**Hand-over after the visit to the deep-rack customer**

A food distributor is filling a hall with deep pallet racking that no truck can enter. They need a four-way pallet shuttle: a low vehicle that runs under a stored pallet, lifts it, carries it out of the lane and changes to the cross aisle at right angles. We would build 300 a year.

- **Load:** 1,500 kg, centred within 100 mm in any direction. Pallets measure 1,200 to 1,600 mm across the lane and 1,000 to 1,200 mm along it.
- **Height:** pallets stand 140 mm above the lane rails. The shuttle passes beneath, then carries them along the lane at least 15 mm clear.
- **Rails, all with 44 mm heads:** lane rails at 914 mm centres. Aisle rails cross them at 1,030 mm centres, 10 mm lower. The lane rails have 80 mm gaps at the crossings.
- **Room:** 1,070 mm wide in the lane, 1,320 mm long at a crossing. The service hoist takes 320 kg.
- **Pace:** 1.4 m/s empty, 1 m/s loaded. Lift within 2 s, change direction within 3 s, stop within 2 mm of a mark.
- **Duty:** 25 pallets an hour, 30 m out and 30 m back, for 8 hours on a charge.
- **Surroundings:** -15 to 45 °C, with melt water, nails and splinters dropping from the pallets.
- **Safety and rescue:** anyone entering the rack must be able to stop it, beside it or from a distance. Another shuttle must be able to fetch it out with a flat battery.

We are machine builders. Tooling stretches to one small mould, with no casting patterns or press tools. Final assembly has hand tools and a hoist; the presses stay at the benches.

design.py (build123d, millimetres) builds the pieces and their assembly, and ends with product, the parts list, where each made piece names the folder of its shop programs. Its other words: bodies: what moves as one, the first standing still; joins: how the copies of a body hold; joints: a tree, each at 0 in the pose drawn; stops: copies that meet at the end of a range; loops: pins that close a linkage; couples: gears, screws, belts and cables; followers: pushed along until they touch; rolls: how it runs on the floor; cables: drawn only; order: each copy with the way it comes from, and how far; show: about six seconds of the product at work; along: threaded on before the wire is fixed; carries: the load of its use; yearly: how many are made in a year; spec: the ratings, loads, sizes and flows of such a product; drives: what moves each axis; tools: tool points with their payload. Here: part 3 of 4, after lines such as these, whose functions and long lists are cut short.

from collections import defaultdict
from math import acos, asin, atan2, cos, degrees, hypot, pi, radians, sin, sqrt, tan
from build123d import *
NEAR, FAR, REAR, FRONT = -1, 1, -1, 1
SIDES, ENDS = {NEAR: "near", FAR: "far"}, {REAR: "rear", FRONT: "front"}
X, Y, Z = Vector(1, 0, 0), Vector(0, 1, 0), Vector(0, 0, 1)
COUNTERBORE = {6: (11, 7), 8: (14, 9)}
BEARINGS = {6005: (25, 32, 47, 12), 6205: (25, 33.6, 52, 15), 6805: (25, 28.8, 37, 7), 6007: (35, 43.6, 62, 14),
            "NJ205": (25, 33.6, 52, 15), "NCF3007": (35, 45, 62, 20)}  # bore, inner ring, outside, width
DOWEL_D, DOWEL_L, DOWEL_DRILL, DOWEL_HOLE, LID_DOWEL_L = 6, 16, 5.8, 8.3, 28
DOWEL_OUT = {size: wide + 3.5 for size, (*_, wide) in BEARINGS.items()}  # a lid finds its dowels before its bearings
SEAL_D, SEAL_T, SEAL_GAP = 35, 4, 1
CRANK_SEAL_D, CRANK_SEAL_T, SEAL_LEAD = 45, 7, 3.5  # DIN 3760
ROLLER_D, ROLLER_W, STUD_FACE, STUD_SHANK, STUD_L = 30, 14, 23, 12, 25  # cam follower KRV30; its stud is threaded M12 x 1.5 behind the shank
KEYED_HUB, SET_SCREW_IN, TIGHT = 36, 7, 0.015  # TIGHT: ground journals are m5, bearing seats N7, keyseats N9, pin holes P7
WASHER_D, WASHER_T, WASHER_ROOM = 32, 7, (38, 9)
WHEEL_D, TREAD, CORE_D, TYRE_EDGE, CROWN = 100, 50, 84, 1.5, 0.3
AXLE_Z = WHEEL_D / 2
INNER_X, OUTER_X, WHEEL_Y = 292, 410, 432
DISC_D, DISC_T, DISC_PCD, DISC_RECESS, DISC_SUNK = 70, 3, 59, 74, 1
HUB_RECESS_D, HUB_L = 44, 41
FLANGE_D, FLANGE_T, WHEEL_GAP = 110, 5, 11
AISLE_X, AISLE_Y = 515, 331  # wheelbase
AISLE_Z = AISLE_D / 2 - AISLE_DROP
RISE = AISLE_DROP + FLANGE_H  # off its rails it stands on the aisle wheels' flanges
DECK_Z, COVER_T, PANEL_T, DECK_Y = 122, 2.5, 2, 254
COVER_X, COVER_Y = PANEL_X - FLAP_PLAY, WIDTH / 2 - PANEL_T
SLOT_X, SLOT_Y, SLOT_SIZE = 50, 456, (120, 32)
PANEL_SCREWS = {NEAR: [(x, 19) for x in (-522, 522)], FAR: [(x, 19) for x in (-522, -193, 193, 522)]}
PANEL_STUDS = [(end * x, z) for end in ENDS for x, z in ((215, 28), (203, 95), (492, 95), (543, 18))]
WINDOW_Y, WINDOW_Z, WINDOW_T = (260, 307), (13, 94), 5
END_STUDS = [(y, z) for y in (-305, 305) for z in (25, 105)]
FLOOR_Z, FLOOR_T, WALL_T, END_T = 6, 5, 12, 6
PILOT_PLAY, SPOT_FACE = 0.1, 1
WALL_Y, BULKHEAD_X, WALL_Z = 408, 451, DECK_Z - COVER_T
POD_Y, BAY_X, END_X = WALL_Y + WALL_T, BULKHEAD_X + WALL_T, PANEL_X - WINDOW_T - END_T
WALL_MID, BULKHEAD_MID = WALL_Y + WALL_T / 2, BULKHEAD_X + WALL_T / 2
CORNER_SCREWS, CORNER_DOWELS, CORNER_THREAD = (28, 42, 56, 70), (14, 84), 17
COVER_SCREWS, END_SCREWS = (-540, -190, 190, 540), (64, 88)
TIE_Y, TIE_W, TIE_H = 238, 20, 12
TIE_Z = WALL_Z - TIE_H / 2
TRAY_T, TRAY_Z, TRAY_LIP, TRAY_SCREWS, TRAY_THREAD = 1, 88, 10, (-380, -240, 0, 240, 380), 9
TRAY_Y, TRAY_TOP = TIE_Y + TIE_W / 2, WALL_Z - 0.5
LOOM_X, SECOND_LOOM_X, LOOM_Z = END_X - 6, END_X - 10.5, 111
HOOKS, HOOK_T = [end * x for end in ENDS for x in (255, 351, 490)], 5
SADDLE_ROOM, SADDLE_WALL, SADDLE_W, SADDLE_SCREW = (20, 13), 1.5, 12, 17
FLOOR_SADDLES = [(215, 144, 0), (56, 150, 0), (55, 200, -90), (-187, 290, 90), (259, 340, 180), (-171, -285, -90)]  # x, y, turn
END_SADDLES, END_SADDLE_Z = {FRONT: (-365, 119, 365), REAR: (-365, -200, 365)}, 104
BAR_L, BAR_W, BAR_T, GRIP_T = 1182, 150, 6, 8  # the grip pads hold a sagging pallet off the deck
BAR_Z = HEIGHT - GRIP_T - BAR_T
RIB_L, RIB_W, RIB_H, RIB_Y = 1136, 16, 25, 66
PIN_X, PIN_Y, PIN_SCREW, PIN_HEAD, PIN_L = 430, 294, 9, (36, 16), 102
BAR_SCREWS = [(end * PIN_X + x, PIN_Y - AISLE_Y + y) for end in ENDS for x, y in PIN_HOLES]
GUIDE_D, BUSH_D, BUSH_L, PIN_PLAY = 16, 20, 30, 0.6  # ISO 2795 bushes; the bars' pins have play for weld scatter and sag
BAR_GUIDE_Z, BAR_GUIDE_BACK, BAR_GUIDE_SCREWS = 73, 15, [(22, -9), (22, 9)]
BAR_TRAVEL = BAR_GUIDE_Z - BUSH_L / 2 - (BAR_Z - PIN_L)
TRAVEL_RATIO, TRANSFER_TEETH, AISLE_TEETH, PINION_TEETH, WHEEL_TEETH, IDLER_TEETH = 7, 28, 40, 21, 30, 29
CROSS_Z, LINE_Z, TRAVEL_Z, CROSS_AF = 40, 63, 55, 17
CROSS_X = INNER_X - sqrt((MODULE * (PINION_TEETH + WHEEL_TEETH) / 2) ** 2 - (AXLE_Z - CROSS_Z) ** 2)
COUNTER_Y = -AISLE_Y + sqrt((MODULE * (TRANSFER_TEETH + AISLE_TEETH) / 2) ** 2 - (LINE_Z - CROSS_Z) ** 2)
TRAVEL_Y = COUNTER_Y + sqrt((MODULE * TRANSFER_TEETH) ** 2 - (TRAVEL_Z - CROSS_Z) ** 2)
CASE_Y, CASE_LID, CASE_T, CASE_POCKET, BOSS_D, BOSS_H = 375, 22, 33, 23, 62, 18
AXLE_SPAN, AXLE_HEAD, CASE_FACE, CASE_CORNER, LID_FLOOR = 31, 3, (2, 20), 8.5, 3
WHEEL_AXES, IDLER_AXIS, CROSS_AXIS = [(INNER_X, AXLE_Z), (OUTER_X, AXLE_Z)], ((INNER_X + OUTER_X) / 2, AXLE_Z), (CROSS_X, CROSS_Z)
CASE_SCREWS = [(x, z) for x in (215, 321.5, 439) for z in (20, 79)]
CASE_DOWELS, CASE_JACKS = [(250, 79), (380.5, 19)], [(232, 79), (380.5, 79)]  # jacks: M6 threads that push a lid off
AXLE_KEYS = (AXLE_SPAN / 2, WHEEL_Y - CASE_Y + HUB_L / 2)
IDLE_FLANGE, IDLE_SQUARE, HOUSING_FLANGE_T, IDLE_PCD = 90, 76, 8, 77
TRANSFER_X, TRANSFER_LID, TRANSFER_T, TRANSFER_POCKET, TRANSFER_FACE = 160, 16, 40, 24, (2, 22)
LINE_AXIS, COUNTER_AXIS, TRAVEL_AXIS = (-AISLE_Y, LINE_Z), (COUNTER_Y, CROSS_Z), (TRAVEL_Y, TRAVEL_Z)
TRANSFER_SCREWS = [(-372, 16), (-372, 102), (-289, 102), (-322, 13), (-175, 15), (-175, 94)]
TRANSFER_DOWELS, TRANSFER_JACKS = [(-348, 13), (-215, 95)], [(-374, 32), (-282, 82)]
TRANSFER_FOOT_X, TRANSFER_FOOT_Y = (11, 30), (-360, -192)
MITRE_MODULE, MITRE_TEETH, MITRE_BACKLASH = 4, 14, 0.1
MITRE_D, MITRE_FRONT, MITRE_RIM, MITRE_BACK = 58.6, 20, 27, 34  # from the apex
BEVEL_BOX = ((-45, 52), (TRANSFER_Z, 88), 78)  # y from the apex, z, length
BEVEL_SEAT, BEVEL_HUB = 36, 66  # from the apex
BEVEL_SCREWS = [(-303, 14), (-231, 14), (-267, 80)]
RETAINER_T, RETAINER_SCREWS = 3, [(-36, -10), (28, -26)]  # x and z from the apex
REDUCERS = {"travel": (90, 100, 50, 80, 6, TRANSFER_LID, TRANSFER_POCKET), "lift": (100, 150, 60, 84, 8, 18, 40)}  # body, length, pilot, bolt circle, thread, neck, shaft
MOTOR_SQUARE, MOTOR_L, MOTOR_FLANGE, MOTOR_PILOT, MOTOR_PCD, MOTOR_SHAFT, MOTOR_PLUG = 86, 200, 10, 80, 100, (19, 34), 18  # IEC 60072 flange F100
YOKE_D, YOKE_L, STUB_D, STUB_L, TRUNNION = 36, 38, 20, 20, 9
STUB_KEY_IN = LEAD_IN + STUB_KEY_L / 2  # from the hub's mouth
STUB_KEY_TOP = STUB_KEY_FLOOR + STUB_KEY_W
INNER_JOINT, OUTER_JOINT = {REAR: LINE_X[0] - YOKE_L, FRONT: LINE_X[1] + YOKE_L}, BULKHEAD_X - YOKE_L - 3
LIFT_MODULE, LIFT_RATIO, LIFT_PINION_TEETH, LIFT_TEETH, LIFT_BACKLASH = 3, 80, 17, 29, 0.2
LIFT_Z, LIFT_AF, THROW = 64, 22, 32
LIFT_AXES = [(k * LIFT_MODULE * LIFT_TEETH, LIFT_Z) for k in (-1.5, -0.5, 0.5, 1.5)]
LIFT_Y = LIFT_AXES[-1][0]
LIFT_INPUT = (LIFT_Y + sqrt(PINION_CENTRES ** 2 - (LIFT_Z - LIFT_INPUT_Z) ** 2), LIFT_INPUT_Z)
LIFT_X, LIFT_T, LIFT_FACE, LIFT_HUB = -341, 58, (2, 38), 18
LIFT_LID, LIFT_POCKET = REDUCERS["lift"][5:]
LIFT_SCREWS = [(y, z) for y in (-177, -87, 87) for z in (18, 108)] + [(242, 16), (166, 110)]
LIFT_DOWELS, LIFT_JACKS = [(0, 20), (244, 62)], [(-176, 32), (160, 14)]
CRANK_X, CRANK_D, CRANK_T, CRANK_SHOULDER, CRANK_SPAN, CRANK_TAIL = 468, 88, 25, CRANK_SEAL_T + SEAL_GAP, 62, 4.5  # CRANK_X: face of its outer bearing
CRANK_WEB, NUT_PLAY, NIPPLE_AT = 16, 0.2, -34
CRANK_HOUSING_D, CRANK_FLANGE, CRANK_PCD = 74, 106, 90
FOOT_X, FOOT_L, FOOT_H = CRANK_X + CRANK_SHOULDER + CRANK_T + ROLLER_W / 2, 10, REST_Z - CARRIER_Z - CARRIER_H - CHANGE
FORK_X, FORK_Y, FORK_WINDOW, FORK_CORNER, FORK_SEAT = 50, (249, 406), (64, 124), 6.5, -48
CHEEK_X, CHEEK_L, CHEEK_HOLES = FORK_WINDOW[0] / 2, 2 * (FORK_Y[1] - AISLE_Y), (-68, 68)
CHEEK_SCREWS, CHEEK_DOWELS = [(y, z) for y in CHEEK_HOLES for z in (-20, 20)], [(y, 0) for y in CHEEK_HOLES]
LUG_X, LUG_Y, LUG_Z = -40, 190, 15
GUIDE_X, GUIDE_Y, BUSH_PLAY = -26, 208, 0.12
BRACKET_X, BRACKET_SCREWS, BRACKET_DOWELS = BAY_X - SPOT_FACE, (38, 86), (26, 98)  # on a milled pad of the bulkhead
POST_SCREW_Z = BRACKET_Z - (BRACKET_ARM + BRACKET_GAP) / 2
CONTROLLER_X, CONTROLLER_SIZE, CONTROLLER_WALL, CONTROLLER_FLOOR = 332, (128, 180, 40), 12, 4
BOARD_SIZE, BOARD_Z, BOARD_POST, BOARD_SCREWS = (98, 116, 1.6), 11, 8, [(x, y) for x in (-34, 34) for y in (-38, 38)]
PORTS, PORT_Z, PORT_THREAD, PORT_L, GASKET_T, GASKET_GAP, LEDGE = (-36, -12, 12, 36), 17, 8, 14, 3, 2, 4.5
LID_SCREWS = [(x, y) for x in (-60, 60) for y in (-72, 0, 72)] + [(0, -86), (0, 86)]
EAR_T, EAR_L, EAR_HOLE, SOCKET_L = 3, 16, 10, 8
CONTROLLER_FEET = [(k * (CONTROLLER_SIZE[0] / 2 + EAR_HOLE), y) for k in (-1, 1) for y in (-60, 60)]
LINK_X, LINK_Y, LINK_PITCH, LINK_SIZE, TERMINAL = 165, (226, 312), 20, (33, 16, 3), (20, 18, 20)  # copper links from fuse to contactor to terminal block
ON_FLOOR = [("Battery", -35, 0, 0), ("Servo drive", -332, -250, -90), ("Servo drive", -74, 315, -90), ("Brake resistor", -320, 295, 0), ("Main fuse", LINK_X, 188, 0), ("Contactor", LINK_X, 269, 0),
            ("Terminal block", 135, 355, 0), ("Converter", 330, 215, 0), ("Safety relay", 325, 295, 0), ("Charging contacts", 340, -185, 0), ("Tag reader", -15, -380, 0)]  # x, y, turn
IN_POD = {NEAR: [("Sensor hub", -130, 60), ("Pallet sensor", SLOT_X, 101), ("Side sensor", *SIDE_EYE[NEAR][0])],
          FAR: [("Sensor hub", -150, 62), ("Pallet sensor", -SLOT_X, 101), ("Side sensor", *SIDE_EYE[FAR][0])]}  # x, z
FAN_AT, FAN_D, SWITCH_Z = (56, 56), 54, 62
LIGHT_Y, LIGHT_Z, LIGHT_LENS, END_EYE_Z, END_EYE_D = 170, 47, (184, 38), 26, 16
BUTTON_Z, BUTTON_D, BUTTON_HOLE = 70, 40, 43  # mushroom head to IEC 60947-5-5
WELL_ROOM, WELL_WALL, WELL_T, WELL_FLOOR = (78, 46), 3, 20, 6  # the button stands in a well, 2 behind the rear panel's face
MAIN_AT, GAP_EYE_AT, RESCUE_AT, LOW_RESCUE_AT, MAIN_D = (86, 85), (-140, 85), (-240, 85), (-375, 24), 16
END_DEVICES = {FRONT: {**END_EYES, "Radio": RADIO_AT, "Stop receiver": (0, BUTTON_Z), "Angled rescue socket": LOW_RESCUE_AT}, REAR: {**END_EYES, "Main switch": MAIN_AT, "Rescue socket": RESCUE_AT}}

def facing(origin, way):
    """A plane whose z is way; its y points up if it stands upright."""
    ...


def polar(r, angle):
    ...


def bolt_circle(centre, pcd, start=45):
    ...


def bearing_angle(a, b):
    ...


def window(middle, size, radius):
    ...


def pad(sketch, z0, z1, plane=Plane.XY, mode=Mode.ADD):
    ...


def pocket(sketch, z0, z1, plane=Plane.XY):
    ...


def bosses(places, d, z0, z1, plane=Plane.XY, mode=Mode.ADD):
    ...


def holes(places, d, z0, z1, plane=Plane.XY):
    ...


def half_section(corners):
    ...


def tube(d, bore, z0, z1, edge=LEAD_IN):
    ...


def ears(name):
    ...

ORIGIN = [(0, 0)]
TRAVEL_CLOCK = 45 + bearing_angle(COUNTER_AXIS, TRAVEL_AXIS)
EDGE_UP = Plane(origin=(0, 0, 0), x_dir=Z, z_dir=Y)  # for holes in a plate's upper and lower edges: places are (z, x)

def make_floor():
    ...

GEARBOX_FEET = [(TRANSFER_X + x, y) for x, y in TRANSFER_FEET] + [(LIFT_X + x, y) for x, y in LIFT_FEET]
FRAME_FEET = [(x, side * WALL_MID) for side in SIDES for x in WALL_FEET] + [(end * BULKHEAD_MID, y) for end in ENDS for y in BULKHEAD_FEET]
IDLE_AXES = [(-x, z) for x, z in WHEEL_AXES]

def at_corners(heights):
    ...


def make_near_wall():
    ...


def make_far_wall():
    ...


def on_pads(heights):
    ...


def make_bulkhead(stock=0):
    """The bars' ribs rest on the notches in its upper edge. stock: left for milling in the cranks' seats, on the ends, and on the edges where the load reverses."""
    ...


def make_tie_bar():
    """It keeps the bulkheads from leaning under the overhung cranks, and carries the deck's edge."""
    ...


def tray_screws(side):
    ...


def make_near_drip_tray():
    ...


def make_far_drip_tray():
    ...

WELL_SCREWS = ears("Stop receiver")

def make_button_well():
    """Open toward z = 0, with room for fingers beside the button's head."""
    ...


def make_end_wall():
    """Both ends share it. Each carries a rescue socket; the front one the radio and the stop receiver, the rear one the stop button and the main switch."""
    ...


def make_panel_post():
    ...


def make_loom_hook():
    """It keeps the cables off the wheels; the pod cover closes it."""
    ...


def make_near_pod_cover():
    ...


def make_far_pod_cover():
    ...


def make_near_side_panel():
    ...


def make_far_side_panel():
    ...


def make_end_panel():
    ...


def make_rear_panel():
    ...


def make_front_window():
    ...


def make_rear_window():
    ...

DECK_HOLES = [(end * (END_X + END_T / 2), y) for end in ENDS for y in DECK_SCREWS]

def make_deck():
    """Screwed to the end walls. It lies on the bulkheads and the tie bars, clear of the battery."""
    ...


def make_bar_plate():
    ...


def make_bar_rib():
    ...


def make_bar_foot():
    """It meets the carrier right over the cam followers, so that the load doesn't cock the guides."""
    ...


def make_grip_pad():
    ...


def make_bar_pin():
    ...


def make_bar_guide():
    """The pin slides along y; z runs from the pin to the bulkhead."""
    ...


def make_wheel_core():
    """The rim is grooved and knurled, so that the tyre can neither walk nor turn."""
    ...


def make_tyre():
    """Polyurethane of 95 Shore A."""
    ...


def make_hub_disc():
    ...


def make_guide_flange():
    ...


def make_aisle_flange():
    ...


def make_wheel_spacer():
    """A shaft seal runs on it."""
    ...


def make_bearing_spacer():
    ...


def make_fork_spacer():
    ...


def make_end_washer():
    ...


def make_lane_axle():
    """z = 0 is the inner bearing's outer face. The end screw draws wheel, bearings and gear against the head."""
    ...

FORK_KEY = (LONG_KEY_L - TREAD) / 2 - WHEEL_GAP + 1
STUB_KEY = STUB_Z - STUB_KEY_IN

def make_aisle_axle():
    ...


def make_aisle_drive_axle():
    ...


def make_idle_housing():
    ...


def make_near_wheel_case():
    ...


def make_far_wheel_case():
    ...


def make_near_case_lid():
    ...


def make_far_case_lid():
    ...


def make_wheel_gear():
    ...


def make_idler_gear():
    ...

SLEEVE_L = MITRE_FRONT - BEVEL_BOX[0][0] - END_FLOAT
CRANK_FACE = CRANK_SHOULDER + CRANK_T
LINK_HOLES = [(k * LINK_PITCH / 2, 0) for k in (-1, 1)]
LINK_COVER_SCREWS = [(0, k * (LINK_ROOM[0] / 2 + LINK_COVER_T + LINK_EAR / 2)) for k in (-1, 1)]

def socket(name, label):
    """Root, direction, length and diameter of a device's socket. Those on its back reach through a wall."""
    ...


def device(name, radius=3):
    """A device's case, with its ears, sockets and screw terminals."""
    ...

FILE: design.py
def make_stop_button():
    face, tip = -WELL_FLOOR - 5, -WELL_T - END_T - WINDOW_T
    with BuildPart() as part:
        device("Stop button")
        revolve(half_section([(0, tip), (BUTTON_D / 2, tip, 6), (BUTTON_D / 2, tip + 11, 1), (11, tip + 11), (11, face), (BUTTON_D / 2, face, 1), (BUTTON_D / 2, 0), (0, 0)]), Axis.Z)
    return part.part


def make_pallet_sensor():
    """Two eyes, with a bridge between them, look up through the pod cover's slot."""
    middle = SLOT_Y - POD_Y - 1
    with BuildPart() as part:
        _, width, _ = device("Pallet sensor")
        pad(window((middle, 0), (26, 28), 2), width / 2, width / 2 + 2.5, EDGE_UP)
        for k in (-1, 1):
            pocket(window((middle, k * 35), (22, 36), 3), width / 2 - 3, width / 2, EDGE_UP)
    return part.part


def make_side_sensor():
    with BuildPart() as part:
        *_, high = device("Side sensor")
        bosses(ORIGIN, 10, high, high + 2)
        holes([(0, -11), (0, 11)], 8, high - 1, high)
    return part.part


def make_fan():
    with BuildPart() as part:
        *_, high = device("Fan")
        revolve(tube(FAN_D, 24, 0, high, 0), Axis.Z, mode=Mode.SUBTRACT)
        with Locations((0, 0, high / 2)), PolarLocations(19, 7):
            Box(18, 1.5, 16, rotation=(35, 0, 0))
    return part.part


# ---------------------------------------------------------------- layout: places, bodies, joints and order of assembly

places, bodies, joins, joints, couples, loops = defaultdict(list), defaultdict(list), [], [], [], []
TURN_OVER = Rot(180, 0, 0)


def point(x, y, z):
    return [x, y, z + RISE]


def at(x, y, z, way=Z, turn=0):
    return facing((x, y, z), way).location * Rot(0, 0, turn)


def put(piece, place, body="chassis"):
    places[piece].append(place)
    bodies[body].append(f"{piece}-{len(places[piece])}")
    return bodies[body][-1]


def screws(piece, frame, spots, z, way=1, body="chassis"):
    """Screws with their heads at z of a frame; way is the side that the heads are on."""
    return [put(piece, frame * Pos(u, v, z) * Rot(0 if way > 0 else 180, 0, 0), body) for u, v in spots]


def joined(kind, host, guests):
    joins.extend([guest, host, kind] for guest in guests)
    return guests


def bearing(size, place, shaft, body, housing=None, housing_body="chassis"):
    """Inner and outer ring. Each is pressed on the shaft or into the housing that is named; without one it slides."""
    rings = [put(f"Bearing {size} inner ring", place, body), put(f"Bearing {size} outer ring", place, housing_body)]
    for ring, host in zip(rings, (shaft, housing)):
        if host:
            joined("press", host, [ring])
    return rings


def key(shaft, place, body, piece="Key"):
    return joined("press", shaft, [put(piece, place, body)])


def dowels(host, frame, spots, z, piece="Lid dowel", body="chassis"):
    return joined("press", host, [put(piece, frame * Pos(u, v, z), body) for u, v in spots])


def seal(piece, host, shaft):
    return joined("press", host, [put(piece, shaft * Pos(0, 0, CASE_T + BOSS_H - SEAL_T))])


def joint(body, origin, axis, on="chassis", kind="hinge", name=None, **more):
    joints.append({"name": name or body, "type": kind, "on": on, "moves": body, "at": point(*origin), "axis": list(axis), **more})


def mesh(follows, drive, ratio, follower, driver, **more):
    couples.append({"follows": follows, "drive": drive, "ratio": ratio, "between": [follower, driver], **more})


def meshed(phase, teeth, other_teeth, toward, near=0):
    """The turn, closest to near, at which a gear that lies in the direction toward meshes with one that is turned by phase."""
    pitch = 360 / other_teeth
    turn = toward + 180 - pitch / 2 - (phase - toward) * teeth / other_teeth
    return turn + pitch * round((near - turn) / pitch)


def step(copies, *moves):
    """moves lead from the copies' place outward."""
    entry = {"put": [copies] if isinstance(copies, str) else copies}
    if len(moves) == 1:
        entry.update({"from": list(moves[0].normalized()), "travel": moves[0].length})
    elif moves:
        entry["path"] = [list(move) for move in moves]
    return [entry]


def group(name, steps, *moves):
    return [{"group": name, "steps": steps}] + step(f"@{name}", *moves)


def end_screw(frame, z, body, way):
    """Washer and screw on a shaft's end; z of the frame points away from the shaft."""
    return step(put("End washer", frame * Pos(0, 0, z), body), way * 30) + step(put("End screw, thread lock", frame * Pos(0, 0, z + WASHER_T), body), way * 40)


def yoke_screw(cross, way, body):
    """It bears on the key in the hub of a cardan yoke, which lies this way from its cross."""
    return step(put("Set screw M5, thread lock", Pos(cross + way * (YOKE_L - STUB_KEY_IN) + Z * (STUB_KEY_TOP + 5)), body), Z * 110)


def gearmotor(which, frame, gear, turn, clock, way, race=None):
    """Reducer, motor and first gear on a gearbox's lid; z of the frame, which is way, points into the gearbox. race: an inner ring for the gear's journal."""
    _, length, _, pcd, thread, neck, shaft = REDUCERS[which]
    name, rotor, output = which.capitalize(), f"{which} rotor", f"{which} output"
    flange, shaft_frame = frame * Pos(0, 0, -length), frame * Rot(0, 0, turn)
    reducer = [put(f"{name} reducer", frame), put(f"{name} reducer input", flange, rotor), put(f"{name} reducer output", shaft_frame, output)]
    motors[which] = [put("Servo motor", flange), put("Motor shaft", flange, rotor)]
    first = joined("press", reducer[2], [put(gear, shaft_frame * Pos(0, 0, neck), output)])[0]
    for body in (rotor, output):
        joint(body, frame.position, X)
    mesh(rotor, output, {"travel": TRAVEL_RATIO, "lift": LIFT_RATIO}[which], *reducer[1:], unit=True)
    steps = step(reducer, way * -70) + step(screws(f"Screw M{thread}x20", frame, bolt_circle((0, 0), pcd, clock), neck - COUNTERBORE[thread][1]), way * 60)
    steps += step(motors[which], way * -50) + step(screws("Screw M6x20", flange, bolt_circle((0, 0), MOTOR_PCD), -MOTOR_FLANGE, -1), way * -230)
    steps += step(first, way * 80)
    if race:
        return first, steps + step(joined("press", first, [race]), way * 30)
    return first, steps + end_screw(shaft_frame, neck + shaft, output, way)


motors = {}


def wheel(frame, body, *moves):
    core = put("Wheel core", frame, body)
    return group(body, step(core) + [{"put": joined("overmould", core, [put("Tyre", frame, body)]), "in_place": "poured"}], *moves)


# Chassis: each plate is machined flat and coated, its joint faces masked; dowels then line the seats up, and screws hold. Only posts and hooks are welded on; their small beads are not drawn
order, bulkheads = step(put("Floor", Pos(0, 0, FLOOR_Z - FLOOR_T))), {}
for end, which in ENDS.items():
    frame = at(end * BULKHEAD_X, 0, 0, end * X)
    bulkheads[end] = put("Bulkhead", frame)
    bench = step(bulkheads[end]) + step(dowels(bulkheads[end], frame, on_pads(BRACKET_DOWELS), WALL_T - SPOT_FACE - DOWEL_L / 2, "Dowel"), end * X * 20)
    for side in SIDES:
        bench += step(dowels(bulkheads[end], at(end * BULKHEAD_MID, 0, 0, side * Y), [(0, z) for z in CORNER_DOWELS], WALL_Y - DOWEL_L / 2, "Dowel"), side * Y * 20)
    order += group(f"{which} bulkhead", bench, Z * 20)
for side, hand in SIDES.items():
    out, frame = side * Y, at(0, side * POD_Y, 0, side * Y)
    wall = put(f"{hand.capitalize()} wall", at(0, side * WALL_MID + WALL_T / 2, 0, -Y))
    bench = step(wall) + step(joined("weld", wall, [put("Panel post", at(x, side * POD_Y, z, out)) for x, z in PANEL_SCREWS[FAR]]), out * 20)  # the near middle two only back the skirt
    bench += step(joined("weld", wall, [put("Loom hook", at(x - side * HOOK_T / 2, side * POD_Y, LOOM_Z, side * X)) for x in HOOKS]), out * 20)
    order += group(f"{hand} wall", bench, out * 30) + step(screws("Screw M6x20", frame, at_corners(CORNER_SCREWS), -COUNTERBORE[6][1]), out * 30)

order += step(screws("Button screw", Pos(), FRAME_FEET, FLOOR_Z - FLOOR_T, -1), Z * -20)

# How far each gear of the travel train is turned, seen from the front or from the near side
LINE_TURN = 90
COUNTER_TURN = meshed(LINE_TURN, AISLE_TEETH, TRANSFER_TEETH, bearing_angle(LINE_AXIS, COUNTER_AXIS), 90)
TRAVEL_TURN = meshed(COUNTER_TURN, TRANSFER_TEETH, TRANSFER_TEETH, bearing_angle(COUNTER_AXIS, TRAVEL_AXIS))
CROSS_TURN = meshed(COUNTER_TURN, MITRE_TEETH, MITRE_TEETH, 0, 90)
INNER_TURN = meshed(CROSS_TURN, PINION_TEETH, WHEEL_TEETH, bearing_angle(CROSS_AXIS, WHEEL_AXES[0]), 45)
IDLER_TURN = meshed(INNER_TURN, WHEEL_TEETH, IDLER_TEETH, 0)
WHEEL_TURNS = {-OUTER_X: 65, -INNER_X: 100, INNER_X: INNER_TURN, OUTER_X: meshed(IDLER_TURN, IDLER_TEETH, WHEEL_TEETH, 0, 45)}


def lane_frame(side, axis, turn):
    return at(axis[0], side * CASE_Y, axis[1], side * Y, turn if side == NEAR else 180 - turn)


def lane_wheel(side, x):
    """Body, frame and key direction of a lane wheel."""
    u, v = polar(1, WHEEL_TURNS[x])
    return f"{SIDES[side]} {'front' if x > 0 else 'rear'} {'inner' if abs(x) == INNER_X else 'outer'} lane wheel", lane_frame(side, (x, AXLE_Z), WHEEL_TURNS[x]), Vector(u, 0, v)


# Wheel cases and idle housings. A case takes its bearings first; their inner rings are backed up through the lips while the gears are pressed in
for side, hand in SIDES.items():
    out, frame = side * Y, at(0, side * CASE_Y, 0, side * Y)
    case, lid = put(f"{hand.capitalize()} wheel case", frame), put(f"{hand.capitalize()} case lid", frame)
    bench, gears, names = step(case), [], []
    for x, z in WHEEL_AXES:
        body, shaft, radial = lane_wheel(side, x)
        names.append("lane travel" if (side, x) == (NEAR, INNER_X) else body)
        joint(body, (x, side * (WHEEL_Y + TREAD / 2), z), Y, name=names[-1])
        axle = put("Lane axle", shaft, body)
        gears += joined("press", axle, [put("Wheel gear", shaft, body)])
        race, rollers = bearing("NJ205", shaft * Pos(0, 0, AXLE_SPAN), axle, body, case)
        bench += step(rollers, out * -60) + step(seal("Case seal", case, shaft), out * 20)
        bench += group(f"{body} axle", step(axle) + step(bearing(6205, shaft * Pos(0, 0, -BEARINGS[6205][3]), axle, body), out * 120) + step(key(axle, shaft * Pos(0, 0, AXLE_KEYS[0]), body), radial * 30)
                       + step(gears[-1], out * 110) + step(race, out * 80), out * -110)
    for piece, body, axis, turn in (("Idler gear", f"{hand} idler", IDLER_AXIS, IDLER_TURN), ("Lane pinion", "cross shaft", CROSS_AXIS, CROSS_TURN)):
        shaft = lane_frame(side, axis, turn)
        gears.append(put(piece, shaft, body))
        bench += step(bearing(6805, shaft * Pos(0, 0, CASE_POCKET), gears[-1], body, case), out * -60)
        bench += group(f"{hand} {piece.lower()}", step(gears[-1]) + step(bearing(6805, shaft * Pos(0, 0, -BEARINGS[6805][3]), gears[-1], body), out * -20), out * -60)
    joint(f"{hand} idler", (IDLER_AXIS[0], side * CASE_Y, AXLE_Z), Y)
    if side == NEAR:
        mesh("cross shaft", names[0], -WHEEL_TEETH / PINION_TEETH, gears[3], gears[0])
    else:
        mesh(names[0], "cross shaft", -PINION_TEETH / WHEEL_TEETH, gears[0], gears[3])
    mesh(f"{hand} idler", names[0], -WHEEL_TEETH / IDLER_TEETH, gears[2], gears[0])
    mesh(names[1], f"{hand} idler", -IDLER_TEETH / WHEEL_TEETH, gears[1], gears[2])
    bench += step(dowels(case, frame, [(-side * x, z) for x, z in CASE_DOWELS], -DOWEL_OUT[6205]), out * -40) + step(lid, out * -30)
    order += group(f"{hand} wheel case", bench, out * -70, Z * 130)
    order += step(screws("Screw M8x55", frame, [(-side * x, z) for x, z in CASE_SCREWS], COUNTERBORE[8][1] - CASE_LID, -1), out * -70, Z * 130)
    for x, z in IDLE_AXES:
        body, shaft, _ = lane_wheel(side, x)
        joint(body, (x, side * (WHEEL_Y + TREAD / 2), z), Y)
        frame = at(x, side * CASE_Y, z, out)
        housing, axle = put("Idle housing", frame), put("Lane axle", shaft, body)
        bench = step(axle) + step(bearing(6205, shaft * Pos(0, 0, -BEARINGS[6205][3]), axle, body, housing), out * 120) + step(put("Bearing spacer", shaft, body), out * 110)
        bench += step(housing, out * 120) + step(bearing("NJ205", shaft * Pos(0, 0, AXLE_SPAN + BEARINGS["NJ205"][3]) * TURN_OVER, axle, body, housing), out * 80) + step(seal("Housing seal", housing, shaft), out * 60)
        order += group(f"{body} hub", bench, out * -70, Z * 130)
        order += step(screws("Screw M6x20", frame, bolt_circle((0, 0), IDLE_PCD), CASE_T - HOUSING_FLANGE_T, -1), out * -70, Z * 130)

# Transfer case, with the mitre gears, the travel motor and the cardan shafts
frame, wide = at(TRANSFER_X, 0, 0, X), BEARINGS[6005][3]
line, counter = at(TRANSFER_X, *LINE_AXIS, X, LINE_TURN), at(TRANSFER_X, *COUNTER_AXIS, X, COUNTER_TURN)
apex = at(CROSS_X, *COUNTER_AXIS, -Y, CROSS_TURN)
case, lid, housing = put("Transfer case", frame), put("Transfer lid", frame), put("Bevel housing", at(CROSS_X, *COUNTER_AXIS, X))
mitre_pinion, mitre_wheel = put("Mitre pinion", counter * Pos(0, 0, CROSS_X - TRANSFER_X), "countershaft"), put("Mitre wheel", apex, "cross shaft")
sleeve_place = apex * Pos(0, 0, SLEEVE_L - MITRE_FRONT) * TURN_OVER
sleeve, aisle_shaft = joined("press", mitre_wheel, [put("Mitre sleeve", sleeve_place, "cross shaft")])[0], put("Aisle shaft", line, "aisle shaft")
counter_gear, aisle_gear = put("Transfer gear", counter, "countershaft"), put("Aisle gear", line, "aisle shaft")
joint("cross shaft", (CROSS_X, 0, CROSS_Z), Y)
joint("countershaft", counter.position, X)
joint("aisle shaft", line.position, X)
mesh("countershaft", "cross shaft", 1, mitre_pinion, mitre_wheel)
mesh("aisle shaft", "countershaft", -TRANSFER_TEETH / AISLE_TEETH, aisle_gear, counter_gear)
bench = step(case)
for shaft, gear, place, body, turn in ((mitre_pinion, counter_gear, counter, "countershaft", COUNTER_TURN), (aisle_shaft, aisle_gear, line, "aisle shaft", LINE_TURN)):
    bench += step(bearing(6005, place * Pos(0, 0, TRANSFER_POCKET), shaft, body, case), X * -60) + step(shaft, X * 110)
    bench += step(key(shaft, place * Pos(0, 0, TRANSFER_POCKET / 2), body), Vector(0, *polar(8, turn)), X * -70)
    bench += step(joined("press", shaft, [gear]), X * -70) + step(bearing(6005, place * Pos(0, 0, -wide), shaft, body), X * -50) + step(put("Circlip 25", place * Pos(0, 0, -wide), body), X * -40)
bevel = step(housing) + step(bearing(6005, apex * Pos(0, 0, -BEVEL_SEAT - wide), mitre_wheel, "cross shaft", housing), Y * -110)
bevel += group("mitre wheel", step(mitre_wheel) + step(sleeve, Y * -20) + step(bearing(6007, sleeve_place, sleeve, "cross shaft"), Y * -20), Y * -120)
bevel += step(put("Circlip 25", apex * Pos(0, 0, -BEVEL_SEAT - wide), "cross shaft"), Y * 30)
retainer = at(CROSS_X, COUNTER_Y + BEVEL_BOX[0][0], CROSS_Z, -Y)
bevel += step(put("Bearing retainer", retainer), Y * -20) + step(screws("Screw M5x8, thread lock", retainer, RETAINER_SCREWS, RETAINER_T), Y * -20)
bench += group("bevel housing", bevel, X * 90) + step(screws("Screw M6x45", frame, BEVEL_SCREWS, COUNTERBORE[6][1], -1), X * -100)
first, motor_steps = gearmotor("travel", at(TRANSFER_X - TRANSFER_LID, *TRAVEL_AXIS, X), "Transfer gear", TRAVEL_TURN, TRAVEL_CLOCK, X)
mesh("travel output", "countershaft", -1, first, counter_gear)
bench += step(dowels(case, frame, TRANSFER_DOWELS, -DOWEL_OUT[6005]), X * -60) + group("travel motor", step(lid) + motor_steps, X * -80)
for side in SIDES:
    bench += step(screws("Screw M6x30", frame, [p for p in TRANSFER_SCREWS if side * (p[0] - TRAVEL_Y) > 0], -TRANSFER_LID, -1), X * -70, side * Y * 160)
for end, which in ENDS.items():
    out, inner, outer = end * X, Vector(INNER_JOINT[end], *LINE_AXIS), Vector(end * OUTER_JOINT, -AISLE_Y, AISLE_Z)
    slant, driven = (outer - inner).normalized(), f"near {which} aisle wheel"
    links = [f"{which} cardan {link}" for link in ("inner cross", "tube", "slip", "outer cross")]
    yokes = [put("Cardan yoke", at(*inner, -out, 90), "aisle shaft"), put("Cardan yoke", at(*outer, out, 90), driven)]
    bench += step(key(aisle_shaft, at(*inner - out * (YOKE_L - STUB_KEY_IN), X, LINE_TURN), "aisle shaft", "Stub key"), Z * 60)
    bench += step([*yokes, put("Cardan cross", at(*inner, out), links[0]), put(f"{which.capitalize()} cardan tube", Plane(inner, Y, slant).location, links[1]),
                   put("Cardan slip shaft", Plane(outer, Y, -slant).location, links[2]), put("Cardan cross", at(*outer, out), links[3])], out * 40)
    bench += yoke_screw(inner, -out, "aisle shaft")
    joint(links[0], inner, Z, on="aisle shaft")
    joint(links[1], inner, Y, on=links[0])
    joint(links[2], outer - slant * 60, slant, on=links[1], kind="slide", range=[-9, 9])
    joint(links[3], outer, Y, on=links[2])
    loops += [{"between": [links[3], driven], "at": point(*outer + Z * k * 14), "axis": list(Z)} for k in (-1, 1)]
order += step([put("Shim", Pos(TRANSFER_X + TRANSFER_FOOT_X[0], y, FLOOR_Z)) for y in TRANSFER_FOOT_Y], Z * 130) + group("transfer case", bench, Z * 130)
order += step(put("Cross shaft", at(CROSS_X, 0, CROSS_Z, -Y, CROSS_TURN + 30), "cross shaft"), Y * 900)
u, v = polar(100, CROSS_TURN)
order += step(put("Set screw M4, thread lock", apex * Pos(CROSS_AF / 2 + 4, 0, SET_SCREW_IN - BEVEL_HUB) * Rot(0, 90, 0), "cross shaft"), Vector(u, 0, v))

# Cranks, guide brackets and bar guides, on the bulkheads
bar_pins, bar_stops, shaft_screws = defaultdict(list), {}, []
for end, which in ENDS.items():
    out = end * X
    for side, hand in SIDES.items():
        body, bar, roller = f"{hand} lift shaft", f"{hand} bar", f"{hand} {which} roller"
        frame = at(end * CRANK_X, side * LIFT_Y, LIFT_Z, out)
        shaft = frame * Rot(0, 0, -90)
        housing, crank, pin = put("Crank housing", frame), put("Crank", shaft, body), shaft * Pos(THROW, 0, CRANK_FACE)
        web = step(crank) + step([put("Cam follower stud", pin, body), put("Cam follower roller", pin, roller)], out * 40) + step(put("Follower nut, thread lock", pin * Pos(0, 0, -CRANK_WEB) * TURN_OVER, body), out * -90)
        bench = step(housing) + step(bearing("NCF3007", shaft * Pos(0, 0, -BEARINGS["NCF3007"][3]), crank, body, housing), out * 40)
        bench += step(joined("press", housing, [put("Crank seal", frame * Pos(0, 0, CRANK_SEAL_T) * TURN_OVER)]), out * 20) + group(f"{hand} {which} follower", web, out * 90)
        bench += step(bearing(6007, shaft * Pos(0, 0, -CRANK_SPAN), crank, body, housing), out * -40) + step(put("Circlip 35", shaft * Pos(0, 0, -CRANK_SPAN), body), out * -30)
        order += group(f"{hand} {which} crank", bench, out * 200) + step(screws("Screw M8x20", frame, bolt_circle((0, 0), CRANK_PCD), BULKHEAD_X - CRANK_X, -1), out * -70, Z * 130)
        order += step(put("Grease nipple", Pos(end * (CRANK_X + NIPPLE_AT), side * LIFT_Y, LIFT_Z + (CRANK_HOUSING_D - PILOT_PLAY) / 2)), Z * 30)
        middle = (pin * Pos(0, 0, ROLLER_W / 2)).position
        joint(roller, middle, X, on=body)
        loops.append({"between": [f"{which} carrier", roller], "type": "slot", "at": point(*middle), "axis": list(X), "along": list(Y)})

        frame = at(end * BRACKET_X, side * GUIDE_Y, 0, out)
        order += step(put("Guide bracket", frame), out * 140) + step(screws("Screw M8x20", frame, [(0, z) for z in BRACKET_SCREWS], BULKHEAD_X - BRACKET_X, -1), out * -30, Z * 130)

        x, y = end * PIN_X, side * PIN_Y
        frame = at(x, y, BAR_GUIDE_Z, out, 180 if end == side else 0)
        guide = put("Bar guide", frame)
        bar_pins[side].append(put("Bar pin", Pos(x, y, BAR_Z), bar))
        stop = end_screw(at(x, y, BAR_Z, -Z), PIN_L, bar, -Z)
        bar_stops[side] = [stop[0]["put"][0], guide]
        bench = step(guide) + step(joined("press", guide, [put("Guide bush", Pos(x, y, BAR_GUIDE_Z - BUSH_L / 2))]), Z * 50) + step(bar_pins[side][-1], Z * 80)
        order += group(f"{hand} {which} bar guide", bench + stop, out * -5, Z * 130) + step(screws("Screw M6x45", frame, BAR_GUIDE_SCREWS, -BAR_GUIDE_BACK, -1), out * -50, Z * 130)

# Lift gearbox; the far gear sits half a turn round on its hexagon, so that all four cranks point down together
frame = at(LIFT_X, 0, 0, X)
case, lid = put("Lift case", frame), put("Lift lid", frame)
lift_bodies, lift_joints = ["near lift shaft", "near lift idler", "far lift idler", "far lift shaft"], ["near lift shaft", "near lift idler", "far lift idler", "lift"]
seated, bench, gears, turns = [], [], [], [-90]
for axis, body, name in zip(LIFT_AXES, lift_bodies, lift_joints):
    shaft = at(LIFT_X - LIFT_POCKET, *axis, X, turns[-1])
    gears.append(put("Lift idler" if "idler" in body else "Lift gear", shaft, body))
    if "shaft" in body:
        shaft_screws.append(put("Set screw M6, thread lock", Pos(LIFT_X + BEARINGS[6007][3] + LIFT_HUB - SET_SCREW_IN, axis[0], LIFT_Z + LIFT_AF / 2 + 6), body))
    joint(body, shaft.position, X, name=name, **({"range": [0, 180]} if name == "lift" else {}))
    seated += step(bearing(6007, shaft * Pos(0, 0, -BEARINGS[6007][3]), gears[-1], body, case), X * 60)
    bench += group(f"{body} gear", step(gears[-1]) + step(bearing(6007, shaft * Pos(0, 0, LIFT_POCKET), gears[-1], body), X * 40), X * 70)
    turns.append(meshed(turns[-1], LIFT_TEETH, LIFT_TEETH, 0, 90))
for k in (2, 1, 0):
    mesh(lift_joints[k], lift_joints[k + 1], -1, gears[k], gears[k + 1])
pinion_turn = 180 - meshed(turns[3], LIFT_TEETH, LIFT_PINION_TEETH, bearing_angle(LIFT_AXES[3], LIFT_INPUT))
race, rollers = bearing("NJ205", at(LIFT_X - LIFT_POCKET, *LIFT_INPUT, -X), None, "lift output", case)
seated += step(rollers, X * 60)
first, motor_steps = gearmotor("lift", at(LIFT_X + LIFT_LID, *LIFT_INPUT, -X), "Lift pinion", pinion_turn, 45, -X, race)
mesh("lift output", "lift", -LIFT_TEETH / LIFT_PINION_TEETH, first, gears[3])
bench += step(dowels(case, frame, LIFT_DOWELS, DOWEL_OUT[6007] - LID_DOWEL_L), X * 40) + group("lift motor", step(lid) + motor_steps, X * 70)
for side in SIDES:
    bench += step(screws("Screw M6x30", frame, [p for p in LIFT_SCREWS if side * (p[0] - LIFT_INPUT[0]) > 0], LIFT_LID), X * 60, side * Y * 320)
order += group("lift gearbox", step(case) + seated + bench, Z * 130)
order += step([put("Lift shaft", at(0, side * LIFT_Y, LIFT_Z, X), f"{hand} lift shaft") for side, hand in SIDES.items()], X * 1100)
order += step(screws("Button screw", Pos(), GEARBOX_FEET, FLOOR_Z - FLOOR_T, -1), Z * -20) + step(shaft_screws, Z * 60)

# Carriers
mounted = defaultdict(list)


def mount(name, frame, *moves):
    mounted[name].append(frame)
    return step(put(name, frame), *moves) + step(screws("Screw M5x8, thread lock", frame, ears(name), EAR_T), *moves)


def saddle(frame):
    plane = Plane(frame)
    return step(put("Cable saddle", frame), plane.z_dir * 15, plane.y_dir * 15, plane.z_dir * 110) + step(screws("Screw M5x8, thread lock", frame, [(0, SADDLE_SCREW)], EAR_T), plane.z_dir * 130)


order += mount("Height switch", at(BAY_X, 0, SWITCH_Z, X), X * 150)
carriers, flanges = {}, {}
for end, which in ENDS.items():
    out, carrier = end * X, f"{which} carrier"
    carriers[end] = put("Carrier", at(end * AISLE_X, 0, 0, turn=90 - 90 * end), carrier)
    posts = [(end * (AISLE_X + GUIDE_X), side * GUIDE_Y) for side in SIDES]
    joint(carrier, (*posts[0], AISLE_Z), Z, kind="slide", range=[0, 2 * THROW])
    bench = step(carriers[end]) + step(joined("press", carriers[end], [put("Guide bush", Pos(x, y, LUG_Z), carrier) for x, y in posts]), Z * 60)
    for side, hand in SIDES.items():
        body, frame = f"{hand} {which} aisle wheel", at(end * AISLE_X, side * AISLE_Y, AISLE_Z, out)
        shaft = frame * Rot(0, 0, LINE_TURN)
        joint(body, frame.position, X, on=carrier)
        axle = put("Aisle drive axle" if side == NEAR else "Aisle axle", shaft, body)
        flanges[body] = put("Aisle flange", shaft * Pos(0, 0, -TREAD / 2 - WHEEL_GAP), body)
        bench += step(bearing(6005, shaft * Pos(0, 0, FORK_SEAT), axle, body, carriers[end], carrier), out * 110) + step(axle, out * -110)
        if side == NEAR:
            bench += step(key(axle, shaft * Pos(0, 0, STUB_KEY), body, "Stub key"), Z * 40)
        bench += step(key(axle, shaft * Pos(0, 0, FORK_KEY), body, "Long key"), Z * 5, out * 10, Z * 40) + step(flanges[body], out * 90)
        bench += step([put(piece, shaft * Pos(0, 0, -TREAD / 2), body) for piece in ("Aisle wheel core", "Aisle tyre")], out * 80) + step(put("Fork spacer", shaft * Pos(0, 0, TREAD / 2), body), out * 40)
        bench += step(dowels(carriers[end], frame, CHEEK_DOWELS, CHEEK_X - DOWEL_L / 2, "Dowel", carrier), out * 20)
        cheek = put("Fork cheek", frame, carrier)
        bench += group(f"{body} cheek", step(cheek) + step(bearing(6005, shaft * Pos(0, 0, -FORK_SEAT - wide), None, body, cheek, carrier), out * -30), out * 30)
        bench += step(screws("Screw M6x20", frame, CHEEK_SCREWS, FORK_X - COUNTERBORE[6][1], body=carrier), out * 30) + end_screw(shaft, -FORK_SEAT, body, out)
    order += group(carrier, bench, out * 170) + step([put("Guide post", Pos(x, y, 0)) for x, y in posts], Z * 120)
    order += step([put("Set screw M4, thread lock", at(x, y + end * (GUIDE_D / 2 + 4), POST_SCREW_Z, end * Y)) for x, y in posts], end * Y * 20, Z * 40)
    order += yoke_screw(Vector(end * OUTER_JOINT, -AISLE_Y, AISLE_Z), out, f"near {which} aisle wheel")

# Lane wheels
for side in SIDES:
    for x in WHEEL_TURNS:
        body, shaft, radial = lane_wheel(side, x)
        out, frame = side * Y, shaft * Pos(0, 0, WHEEL_Y - CASE_Y)
        order += step(put("Guide flange" if abs(x) == OUTER_X else "Wheel spacer", frame * Pos(0, 0, -WHEEL_GAP), body), out * 70)
        order += step(key(bodies[body][0], shaft * Pos(0, 0, AXLE_KEYS[1]), body), radial * 10, out * 60) + wheel(frame, body, out * 60) + end_screw(frame, HUB_L, body, out)
        order += step(put("Hub disc", frame * Pos(0, 0, TREAD - DISC_SUNK), body), out * 20)
        order += step(screws("Cover screw, thread lock", frame, bolt_circle((0, 0), DISC_PCD, 0), TREAD - DISC_SUNK + DISC_T, body=body), out * 20)

# Controller and the other electrics, the battery last
frame, (_, width, high) = Pos(CONTROLLER_X, 0, FLOOR_Z), CONTROLLER_SIZE
bench = step(put("Controller case", frame)) + step(put("Controller board", frame * Pos(0, 0, BOARD_Z)), Z * 50) + step(screws("Board screw", frame, BOARD_SCREWS, BOARD_Z + BOARD_SIZE[2]), Z * 50)
for side in SIDES:
    bench += step([put("Panel socket", frame * at(x, side * width / 2, PORT_Z, side * Y)) for x in PORTS], side * Y * 30)
bench += step(put("Controller gasket", frame * Pos(0, 0, high - GASKET_GAP)), Z * 20) + step(put("Controller lid", frame * Pos(0, 0, high)), Z * 20)
bench += step(screws("Cover screw, thread lock", frame, LID_SCREWS, high + COVER_T), Z * 20)
order += group("controller", bench, Z * 130) + step(screws("Screw M5x8, thread lock", frame, CONTROLLER_FEET, EAR_T), Z * 130)
order += mount("Fan", at(FAN_AT[0], WALL_Y, FAN_AT[1], -Y), Y * -40, Z * 130)
for side in SIDES:
    for name, x, z in IN_POD[side]:
        order += mount(name, at(x, side * POD_Y, z, side * Y), side * Y * 80)
for x, y, turn in FLOOR_SADDLES:
    order += saddle(at(x, y, FLOOR_Z, turn=turn))
for name, x, y, turn in reversed(ON_FLOOR):
    order += mount(name, at(x, y, FLOOR_Z, turn=turn), Z * 130)
for y in LINK_Y:
    frame = at(LINK_X, y, FLOOR_Z + TERMINAL[2], turn=90)
    order += step(put("Bus link", frame), Z * 110) + step(screws("Button screw", frame, LINK_HOLES, LINK_SIZE[2]), Z * 110)
    frame *= Pos(0, 0, -TERMINAL[2])
    order += step(put("Link cover", frame), Z * 130) + step(screws("Screw M5x8, thread lock", frame, LINK_COVER_SCREWS, EAR_T), Z * 130)

# Tie bars with their drip trays, ends, bars and covers
for side, hand in SIDES.items():
    bench = step(put("Tie bar", at(0, side * TIE_Y, TIE_Z, turn=90 - 90 * side))) + step(put(f"{hand.capitalize()} drip tray", Pos()), side * Y * 20)
    bench += step(screws("Screw M5x8, thread lock", at(0, side * (TRAY_Y + TRAY_T), 0, -Y), tray_screws(side), 0, -side), side * Y * 20)
    order += group(f"{hand} tie bar", bench, Z * 40)
for end in ENDS:
    order += step(screws("Screw M6x20", at(end * BAY_X, 0, TIE_Z, end * X), [(side * TIE_Y, 0) for side in SIDES], 0), end * X * 140)
for end, which in ENDS.items():
    out, frame = end * X, at(end * END_X, 0, 0, end * X)
    panel = put("End panel" if end == FRONT else "Rear panel", frame * Pos(0, 0, END_T + WINDOW_T))
    bench = step(panel) + step(joined("weld", panel, screws("Weld stud", frame, END_STUDS, END_T + WINDOW_T, -1)), out * -30)
    bench += step(put(f"{which.capitalize()} window", frame * Pos(0, 0, END_T)), out * -30) + step(put("End wall", frame), out * -30) + step(screws("Lock nut", frame, END_STUDS, 0, -1), out * -30)
    for name, (y, z) in (*[("Light bar", (end * side * LIGHT_Y, LIGHT_Z)) for side in SIDES], *END_DEVICES[end].items()):
        bench += mount(name, at(end * END_X, end * y, z, -out), out * -60)
    if end == REAR:
        well = at(-END_X, 0, BUTTON_Z, X)
        bench += step(put("Button well", well), X * 60) + step(screws("Screw M5x8, thread lock", well, WELL_SCREWS, EAR_T), X * 60) + mount("Stop button", well * Pos(0, 0, WELL_T), X * 60)
    for y in END_SADDLES[end]:
        bench += saddle(at(end * END_X, end * y, END_SADDLE_Z, -out, 180))
    order += group(f"{which} end", bench, out * 60) + step(screws("Sunk screw M6x16", frame, [(side * WALL_MID, z) for side in SIDES for z in END_SCREWS], END_T), out * 30)

ribs, feet, grips = {}, {}, {}
for side, hand in SIDES.items():
    bar, frame = f"{hand} bar", at(0, side * AISLE_Y, BAR_Z, turn=90 - 90 * side)
    plate = put("Bar plate", frame, bar)
    ribs[side] = joined("weld", plate, [put("Bar rib", frame * Pos(0, y, -RIB_H / 2), bar) for y in (-RIB_Y, RIB_Y)])  # stitched fillets
    feet[side] = [foot for rib, y in zip(ribs[side], (-RIB_Y, RIB_Y)) for foot in joined("weld", rib, [put("Bar foot", frame * Pos(k * side * FOOT_X, y, -RIB_H - FOOT_H / 2), bar) for k in (-1, 1)])]
    grips[side] = joined("glue", plate, [put("Grip pad", frame * Pos(0, 0, BAR_T), bar)])[0]
    joint(bar, (PIN_X, side * PIN_Y, BAR_GUIDE_Z), Z, kind="slide", range=[0, BAR_TRAVEL])
    order += group(bar, step(plate) + step(ribs[side], Z * -20) + step(feet[side], Z * -20) + step(grips[side], Z * 20), Z * 50) + step(screws("Bar screw, thread lock", frame, BAR_SCREWS, BAR_T, body=bar), Z * 30)

    out, frame = side * Y, at(0, side * (COVER_Y + PANEL_T / 2), 0, -Y)
    panel = put(f"{hand.capitalize()} side panel", frame * Pos(0, 0, -PANEL_T / 2))
    bench = step(panel) + step(joined("weld", panel, screws("Weld stud", frame, PANEL_STUDS, side * PANEL_T / 2, side)), out * -30)
    bench += step(put(f"{hand.capitalize()} pod cover", Rot(0, 0, 90 + 90 * side)), out * -30) + step(screws("Lock nut", frame, PANEL_STUDS, side * (PANEL_T / 2 + COVER_T), side), out * -160)
    order += group(f"{hand} pod", bench, out * 160) + step(screws("Panel screw", frame, PANEL_SCREWS[side], side * PANEL_T / 2, -side), out * 30)
    order += step(screws("Pod screw", Pos(), [(x, side * WALL_MID) for x in COVER_SCREWS], DECK_Z), Z * 20)
order += step(put("Deck", Pos(0, 0, WALL_Z)), Z * 20) + step(screws("Deck screw", Pos(), DECK_HOLES, DECK_Z), Z * 20)


# ---------------------------------------------------------------- cables

def port(name, label, copy=0):
    root, way, reach, _ = socket(name, label)
    return Plane(mounted[name][copy] * facing(root + way * reach, way).location)


def motor_port(copy, k):
    return Plane(places["Servo motor"][copy] * Pos(k * MOTOR_PLUG, 0, -MOTOR_L - SOCKET_L) * TURN_OVER)


def controller_port(side, k, y=CONTROLLER_SIZE[1] / 2 + PORT_L, way=1):
    return facing((CONTROLLER_X + PORTS[k], side * y, FLOOR_Z + PORT_Z), way * side * Y)


def cable(d, colour, start, lead_out, corners, lead_in, end):
    """Straight out of one socket, through the corners and into the other; each corner is rounded as widely as its legs allow, up to five diameters."""
    route = [start.origin, start.origin + start.z_dir * lead_out, *[Vector(c) for c in corners], end.origin + end.z_dir * lead_in, end.origin]
    route = route[:1] + [b for a, b in zip(route, route[1:]) if (b - a).length > 1]
    legs = [b - a for a, b in zip(route, route[1:])]
    bends = [0, *[tan(radians(a.get_angle(b)) / 2) for a, b in zip(legs, legs[1:])], 0]
    through = [(route[0], legs[0])]
    for k in range(1, len(legs)):
        if bends[k] > 0.01:
            radius = min(5 * d, *[(legs[i].length - 1) / (bends[i] + bends[i + 1]) for i in (k - 1, k)])
            through += [(route[k] + leg.normalized() * way * radius * bends[k], leg) for way, leg in ((-1, legs[k - 1]), (1, legs[k]))]
    return {"d": d, "finish": f"{colour} plastic", "through": [["chassis", point(*p), list(way.normalized())] for p, way in through + [(route[-1], legs[-1])]]}


def to_end(side, end, x, lane, reach=LOOM_X):
    """Up from a sensor hub, over the wheels and round the side wall's end."""
    return [(x, side * lane, LOOM_Z), (end * reach, side * lane, LOOM_Z)]


# 51.2 V rail: battery on plugged 16 mm2 singles; 63 A fuse, contactor and terminal block on copper links; a twisted pair of 10 mm2 to each servo drive (35 A rated, 90 A for 2 s; the motors never pull together).
#   What a full or cold battery refuses of either drive's braking energy, the lift drive's chopper burns in the brake resistor, from 58 V (26 A).
#   Charging contacts to battery on 2 x 6 mm2, 33 A; they are dead off the charger, and below 5 C they feed the battery's heater first. The main switch wakes the battery through the near hub.
# 24 V rail: converter, 6 A, fed from the fuse's 5 A tap; it supplies the fan and the controller, which passes 3.1 A through a 5 A fuse on to drives' logic, brakes, safety relay, contactor, sensors and lights.
#   A rescue shuttle feeds this rail, and the CAN bus, through the rescue socket of the end that it meets and a hub (the front socket opens downward, behind the panel): the drives then open their brakes without the battery.
# Each motor: phases and brake from its drive on one cable, encoder on another.
# Three CAN lines, each terminated at both ends: controller, lift drive, travel drive; near hub, controller, far hub; battery, controller, tag reader. The hubs repeat theirs to each branch.
# Stop button and stop receiver: two channels, in series through the far hub, to the safety relay; whoever enters the rack carries the receiver's stop button.
#   The relay drops the contactor, and opens safe torque off at the lift drive and on to the travel drive, so the brakes close.
#   The controller drops the relay as well, for a range sensor: one transistor and one wire for each channel, tested in turn against the relay's answer.
# Near hub: both ends' light bars, range and gap sensors, near range and pallet sensor. Far hub: radio, far range and pallet sensor. The height switch has three inputs on the controller.
cables = [
    cable(8, "red", port("Battery", "plus"), 59, [], 65, port("Main fuse", "in")),
    cable(8, "black", port("Battery", "minus"), 50, [], 50, port("Terminal block", "minus")),
    cable(12, "orange", port("Terminal block", "lift"), 10, [], 10, port("Servo drive", "supply", 0)),
    cable(12, "orange", port("Terminal block", "travel"), 60, [(-20, 388, 14), (-187, 388, 12.5), (-187, 138, 12.5), (-310.8, 138, 15.5), (-310.8, -135, 15.5), (-200, -135, 14)], 49, port("Servo drive", "supply", 1)),
    cable(6, "orange", port("Servo drive", "chopper", 0), 20, [], 20, port("Brake resistor", "lead")),
    cable(10, "orange", port("Charging contacts", "lead"), 12, [(245, -162, 17)], 40, port("Battery", "charge")),
    cable(11, "orange", port("Servo drive", "motor", 0), 62, [], 36, motor_port(1, -1)),
    cable(6, "green", port("Servo drive", "encoder", 0), 80, [], 54, motor_port(1, 1)),
    cable(11, "orange", port("Servo drive", "motor", 1), 22, [], 22, motor_port(0, -1)),
    cable(6, "green", port("Servo drive", "encoder", 1), 16, [], 22, motor_port(0, 1)),
    cable(3, "red", port("Main fuse", "tap"), 10, [], 10, port("Converter", "plus")),
    cable(3, "black", port("Terminal block", "tap"), 14, [(226, 310, 13), (226, 229, 14)], 15, port("Converter", "minus")),
    cable(6, "red", port("Converter", "out"), 12, [], 29, controller_port(FAR, 2)),
    cable(3, "black", port("Converter", "fan"), 12, [(262, 263, 10), (214, 294, 8), (199, 330, 8), (199, 388, 8)], 25, port("Fan", "lead")),
    cable(4, "yellow", port("Safety relay", "coil"), 10, [], 10, port("Contactor", "coil")),

    cable(5, "yellow", port("Safety relay", "drives"), 34, [(205, 312, 42), (135, 312, 42), (70, 318, 24)], 20, port("Servo drive", "stop", 0)),
    cable(5, "yellow", controller_port(FAR, 3), 39, [(404, 175, 20)], 26, port("Safety relay", "control")),
    cable(5, "yellow", port("Servo drive", "stop out", 0), 19, [(-171, 288, 14), (-171, 126, 14), (-297, 126, 34), (-297, -120, 34), (-190, -120, 30)], 59, port("Servo drive", "stop", 1)),
    cable(5, "yellow", port("Sensor hub", "through", 1), 22, [(-80, 402, 30), (-40, 402, 13), (200.5, 402, 15), (198.5, 340, 14), (272, 340, 12)], 20, port("Safety relay", "button")),
    cable(4, "blue", port("Sensor hub", "f", 0), 14, [*to_end(NEAR, REAR, -228, 438, SECOND_LOOM_X), (-SECOND_LOOM_X, -170, LOOM_Z)], 25, port("Main switch", "lead")),
    cable(4, "blue", port("Sensor hub", "through", 0), 20, [(-171, -362, 16), (-171, -170, 16)], 20, port("Battery", "switch")),
    cable(6, "violet", controller_port(FAR, 0), 34, [(270, 138, 10), (96, 137, 15.5), (96, 303, 28)], 30, port("Servo drive", "in", 0)),
    cable(6, "violet", port("Servo drive", "out", 0), 46, [(55, 180, 13), (35, 162, 16), (35, 118, 18), (-297, 120, 25), (-297, -120, 25), (-182, -120, 12)], 67, port("Servo drive", "in", 1)),
    cable(6, "grey", controller_port(FAR, 1), 46, [(270, 150, 10), (-163, 150, 10), (-163, 330, 10)], 30, port("Sensor hub", "trunk", 1)),
    cable(5, "grey", controller_port(NEAR, 0), 32, [(260, -136, 10), (190, -136, 10)], 19, port("Battery", "data")),
    cable(6, "grey", controller_port(NEAR, 1), 40, [(270, -144, 10), (-175, -144, 10), (-175, -335, 10), (-102, -372, 16)], 24, port("Sensor hub", "trunk", 0)),
    cable(5, "grey", controller_port(NEAR, 2), 44, [(290, -151, 9), (-167, -153, 9), (-167, -320, 9)], 35, port("Tag reader", "lead")),
    cable(4, "grey", controller_port(NEAR, 3), 29, [(420, -133, 23)], 29, port("Height switch", "lead")),
    cable(5, "grey", port("Sensor hub", "a", 0), 14, [*to_end(NEAR, REAR, -235, 450), (-LOOM_X, -310, LOOM_Z)], 34, port("Light bar", "a", 0)),
    cable(5, "grey", port("Sensor hub", "d", 0), 240, [*to_end(NEAR, FRONT, 215, 445), (LOOM_X, -310, LOOM_Z)], 34, port("Light bar", "b", 2)),
    cable(4, "grey", port("Sensor hub", "b", 0), 20, [(-240, -444, LOOM_Z), (-564, -444, LOOM_Z)], 20, port("Side sensor", "lead", 0)),
    cable(4, "grey", port("Sensor hub", "c", 0), 12, [], 12, port("Pallet sensor", "lead", 0)),
    cable(5, "yellow", port("Sensor hub", "c", 1), 10, [*to_end(FAR, REAR, -240, 450), (-LOOM_X, 90, LOOM_Z)], 25, port("Stop button", "lead")),
    cable(4, "red", port("Sensor hub", "d", 1), 14, [*to_end(FAR, REAR, -232, 438, SECOND_LOOM_X), (-SECOND_LOOM_X, 296, LOOM_Z)], 12, port("Rescue socket", "lead")),
    cable(4, "red", port("Sensor hub", "g", 0), 215, [*to_end(NEAR, FRONT, 190, 438, SECOND_LOOM_X), (SECOND_LOOM_X, LOW_RESCUE_AT[0], LOOM_Z)], 20, port("Angled rescue socket", "lead")),
    cable(4, "yellow", port("Sensor hub", "f", 1), 140, [(70, 446, 74), (160, 446, 74), *to_end(FAR, FRONT, 215, 438, SECOND_LOOM_X), (SECOND_LOOM_X, 98, LOOM_Z)], 22, port("Stop receiver", "lead")),
    cable(5, "grey", port("Sensor hub", "b", 1), 20, [(-30, 470, 76), (170, 470, 76), *to_end(FAR, FRONT, 215, 450), (LOOM_X, 335, LOOM_Z), (LOOM_X - 2, 322, 93)], 20, port("Radio", "lead")),
    cable(4, "grey", port("Sensor hub", "a", 1), 100, [(48, 468, 68)], 32, port("Pallet sensor", "lead", 1)),
    cable(4, "grey", port("Sensor hub", "e", 1), 18, [(86, 438, 18), (86, 438, 84)], 16, port("Side sensor", "lead", 1)),
    *[cable(4, "grey", port("Light bar", label, bar), 5, [], 5, port("End sensor", other, bar // 2)) for bar, label, other in ((0, "b", "a"), (1, "a", "b"), (2, "a", "b"), (3, "b", "a"))],
    *[cable(4, "grey", port("End sensor", "c", k), 30, [], 30, port("Gap sensor", "lead", k)) for k in (0, 1)],
    # The panel sockets' tails are plugged onto the board before the controller is closed
    *[cable(5, "grey", controller_port(side, k, BOARD_SIZE[1] / 2), 5, [], 5, controller_port(side, k, CONTROLLER_SIZE[1] / 2 - PORT_THREAD, -1)) for side in SIDES for k in range(len(PORTS))],
]


def copies(piece, shape):
    return [Pos(0, 0, RISE) * place * shape for place in places[piece]]


if __name__ == "__main__":
    assembly = Compound(children=[
        *copies("Floor", make_floor()),  # Floor
        *copies("Near wall", make_near_wall()),  # Near wall
        *copies("Far wall", make_far_wall()),  # Far wall
        *copies("Bulkhead", make_bulkhead()),  # Bulkhead
        *copies("Tie bar", make_tie_bar()),  # Tie bar
        *copies("Near drip tray", make_near_drip_tray()),  # Near drip tray
        *copies("Far drip tray", make_far_drip_tray()),  # Far drip tray
        *copies("Panel post", make_panel_post()),  # Panel post
        *copies("Loom hook", make_loom_hook()),  # Loom hook
        *copies("End wall", make_end_wall()),  # End wall
        *copies("Button well", make_button_well()),  # Button well
        *copies("Near pod cover", make_near_pod_cover()),  # Near pod cover
        *copies("Far pod cover", make_far_pod_cover()),  # Far pod cover
        *copies("Near side panel", make_near_side_panel()),  # Near side panel
        *copies("Far side panel", make_far_side_panel()),  # Far side panel
        *copies("End panel", make_end_panel()),  # End panel
        *copies("Rear panel", make_rear_panel()),  # Rear panel
        *copies("Hub disc", make_hub_disc()),  # Hub disc
        *copies("Deck", make_deck()),  # Deck
        *copies("Front window", make_front_window()),  # Front window
        *copies("Rear window", make_rear_window()),  # Rear window
        *copies("Bar plate", make_bar_plate()),  # Bar plate
        *copies("Bar rib", make_bar_rib()),  # Bar rib
        *copies("Bar foot", make_bar_foot()),  # Bar foot
        *copies("Grip pad", make_grip_pad()),  # Grip pad
        *copies("Bar pin", make_bar_pin()),  # Bar pin
        *copies("Bar guide", make_bar_guide()),  # Bar guide
        *copies("Wheel core", make_wheel_core()),  # Wheel core
        *copies("Tyre", make_tyre()),  # Tyre
        *copies("Guide flange", make_guide_flange()),  # Guide flange
        *copies("Aisle flange", make_aisle_flange()),  # Aisle flange
        *copies("Wheel spacer", make_wheel_spacer()),  # Wheel spacer
        *copies("Bearing spacer", make_bearing_spacer()),  # Bearing spacer
        *copies("Fork spacer", make_fork_spacer()),  # Fork spacer
        *copies("End washer", make_end_washer()),  # End washer
        *copies("Lane axle", make_lane_axle()),  # Lane axle
        *copies("Aisle axle", make_aisle_axle()),  # Aisle axle
        *copies("Aisle drive axle", make_aisle_drive_axle()),  # Aisle drive axle
        *copies("Idle housing", make_idle_housing()),  # Idle housing
        *copies("Near wheel case", make_near_wheel_case()),  # Near wheel case
        *copies("Far wheel case", make_far_wheel_case()),  # Far wheel case
        *copies("Near case lid", make_near_case_lid()),  # Near case lid
        *copies("Far case lid", make_far_case_lid()),  # Far case lid
        *copies("Wheel gear", make_wheel_gear()),  # Wheel gear
        *copies("Idler gear", make_idler_gear()),  # Idler gear
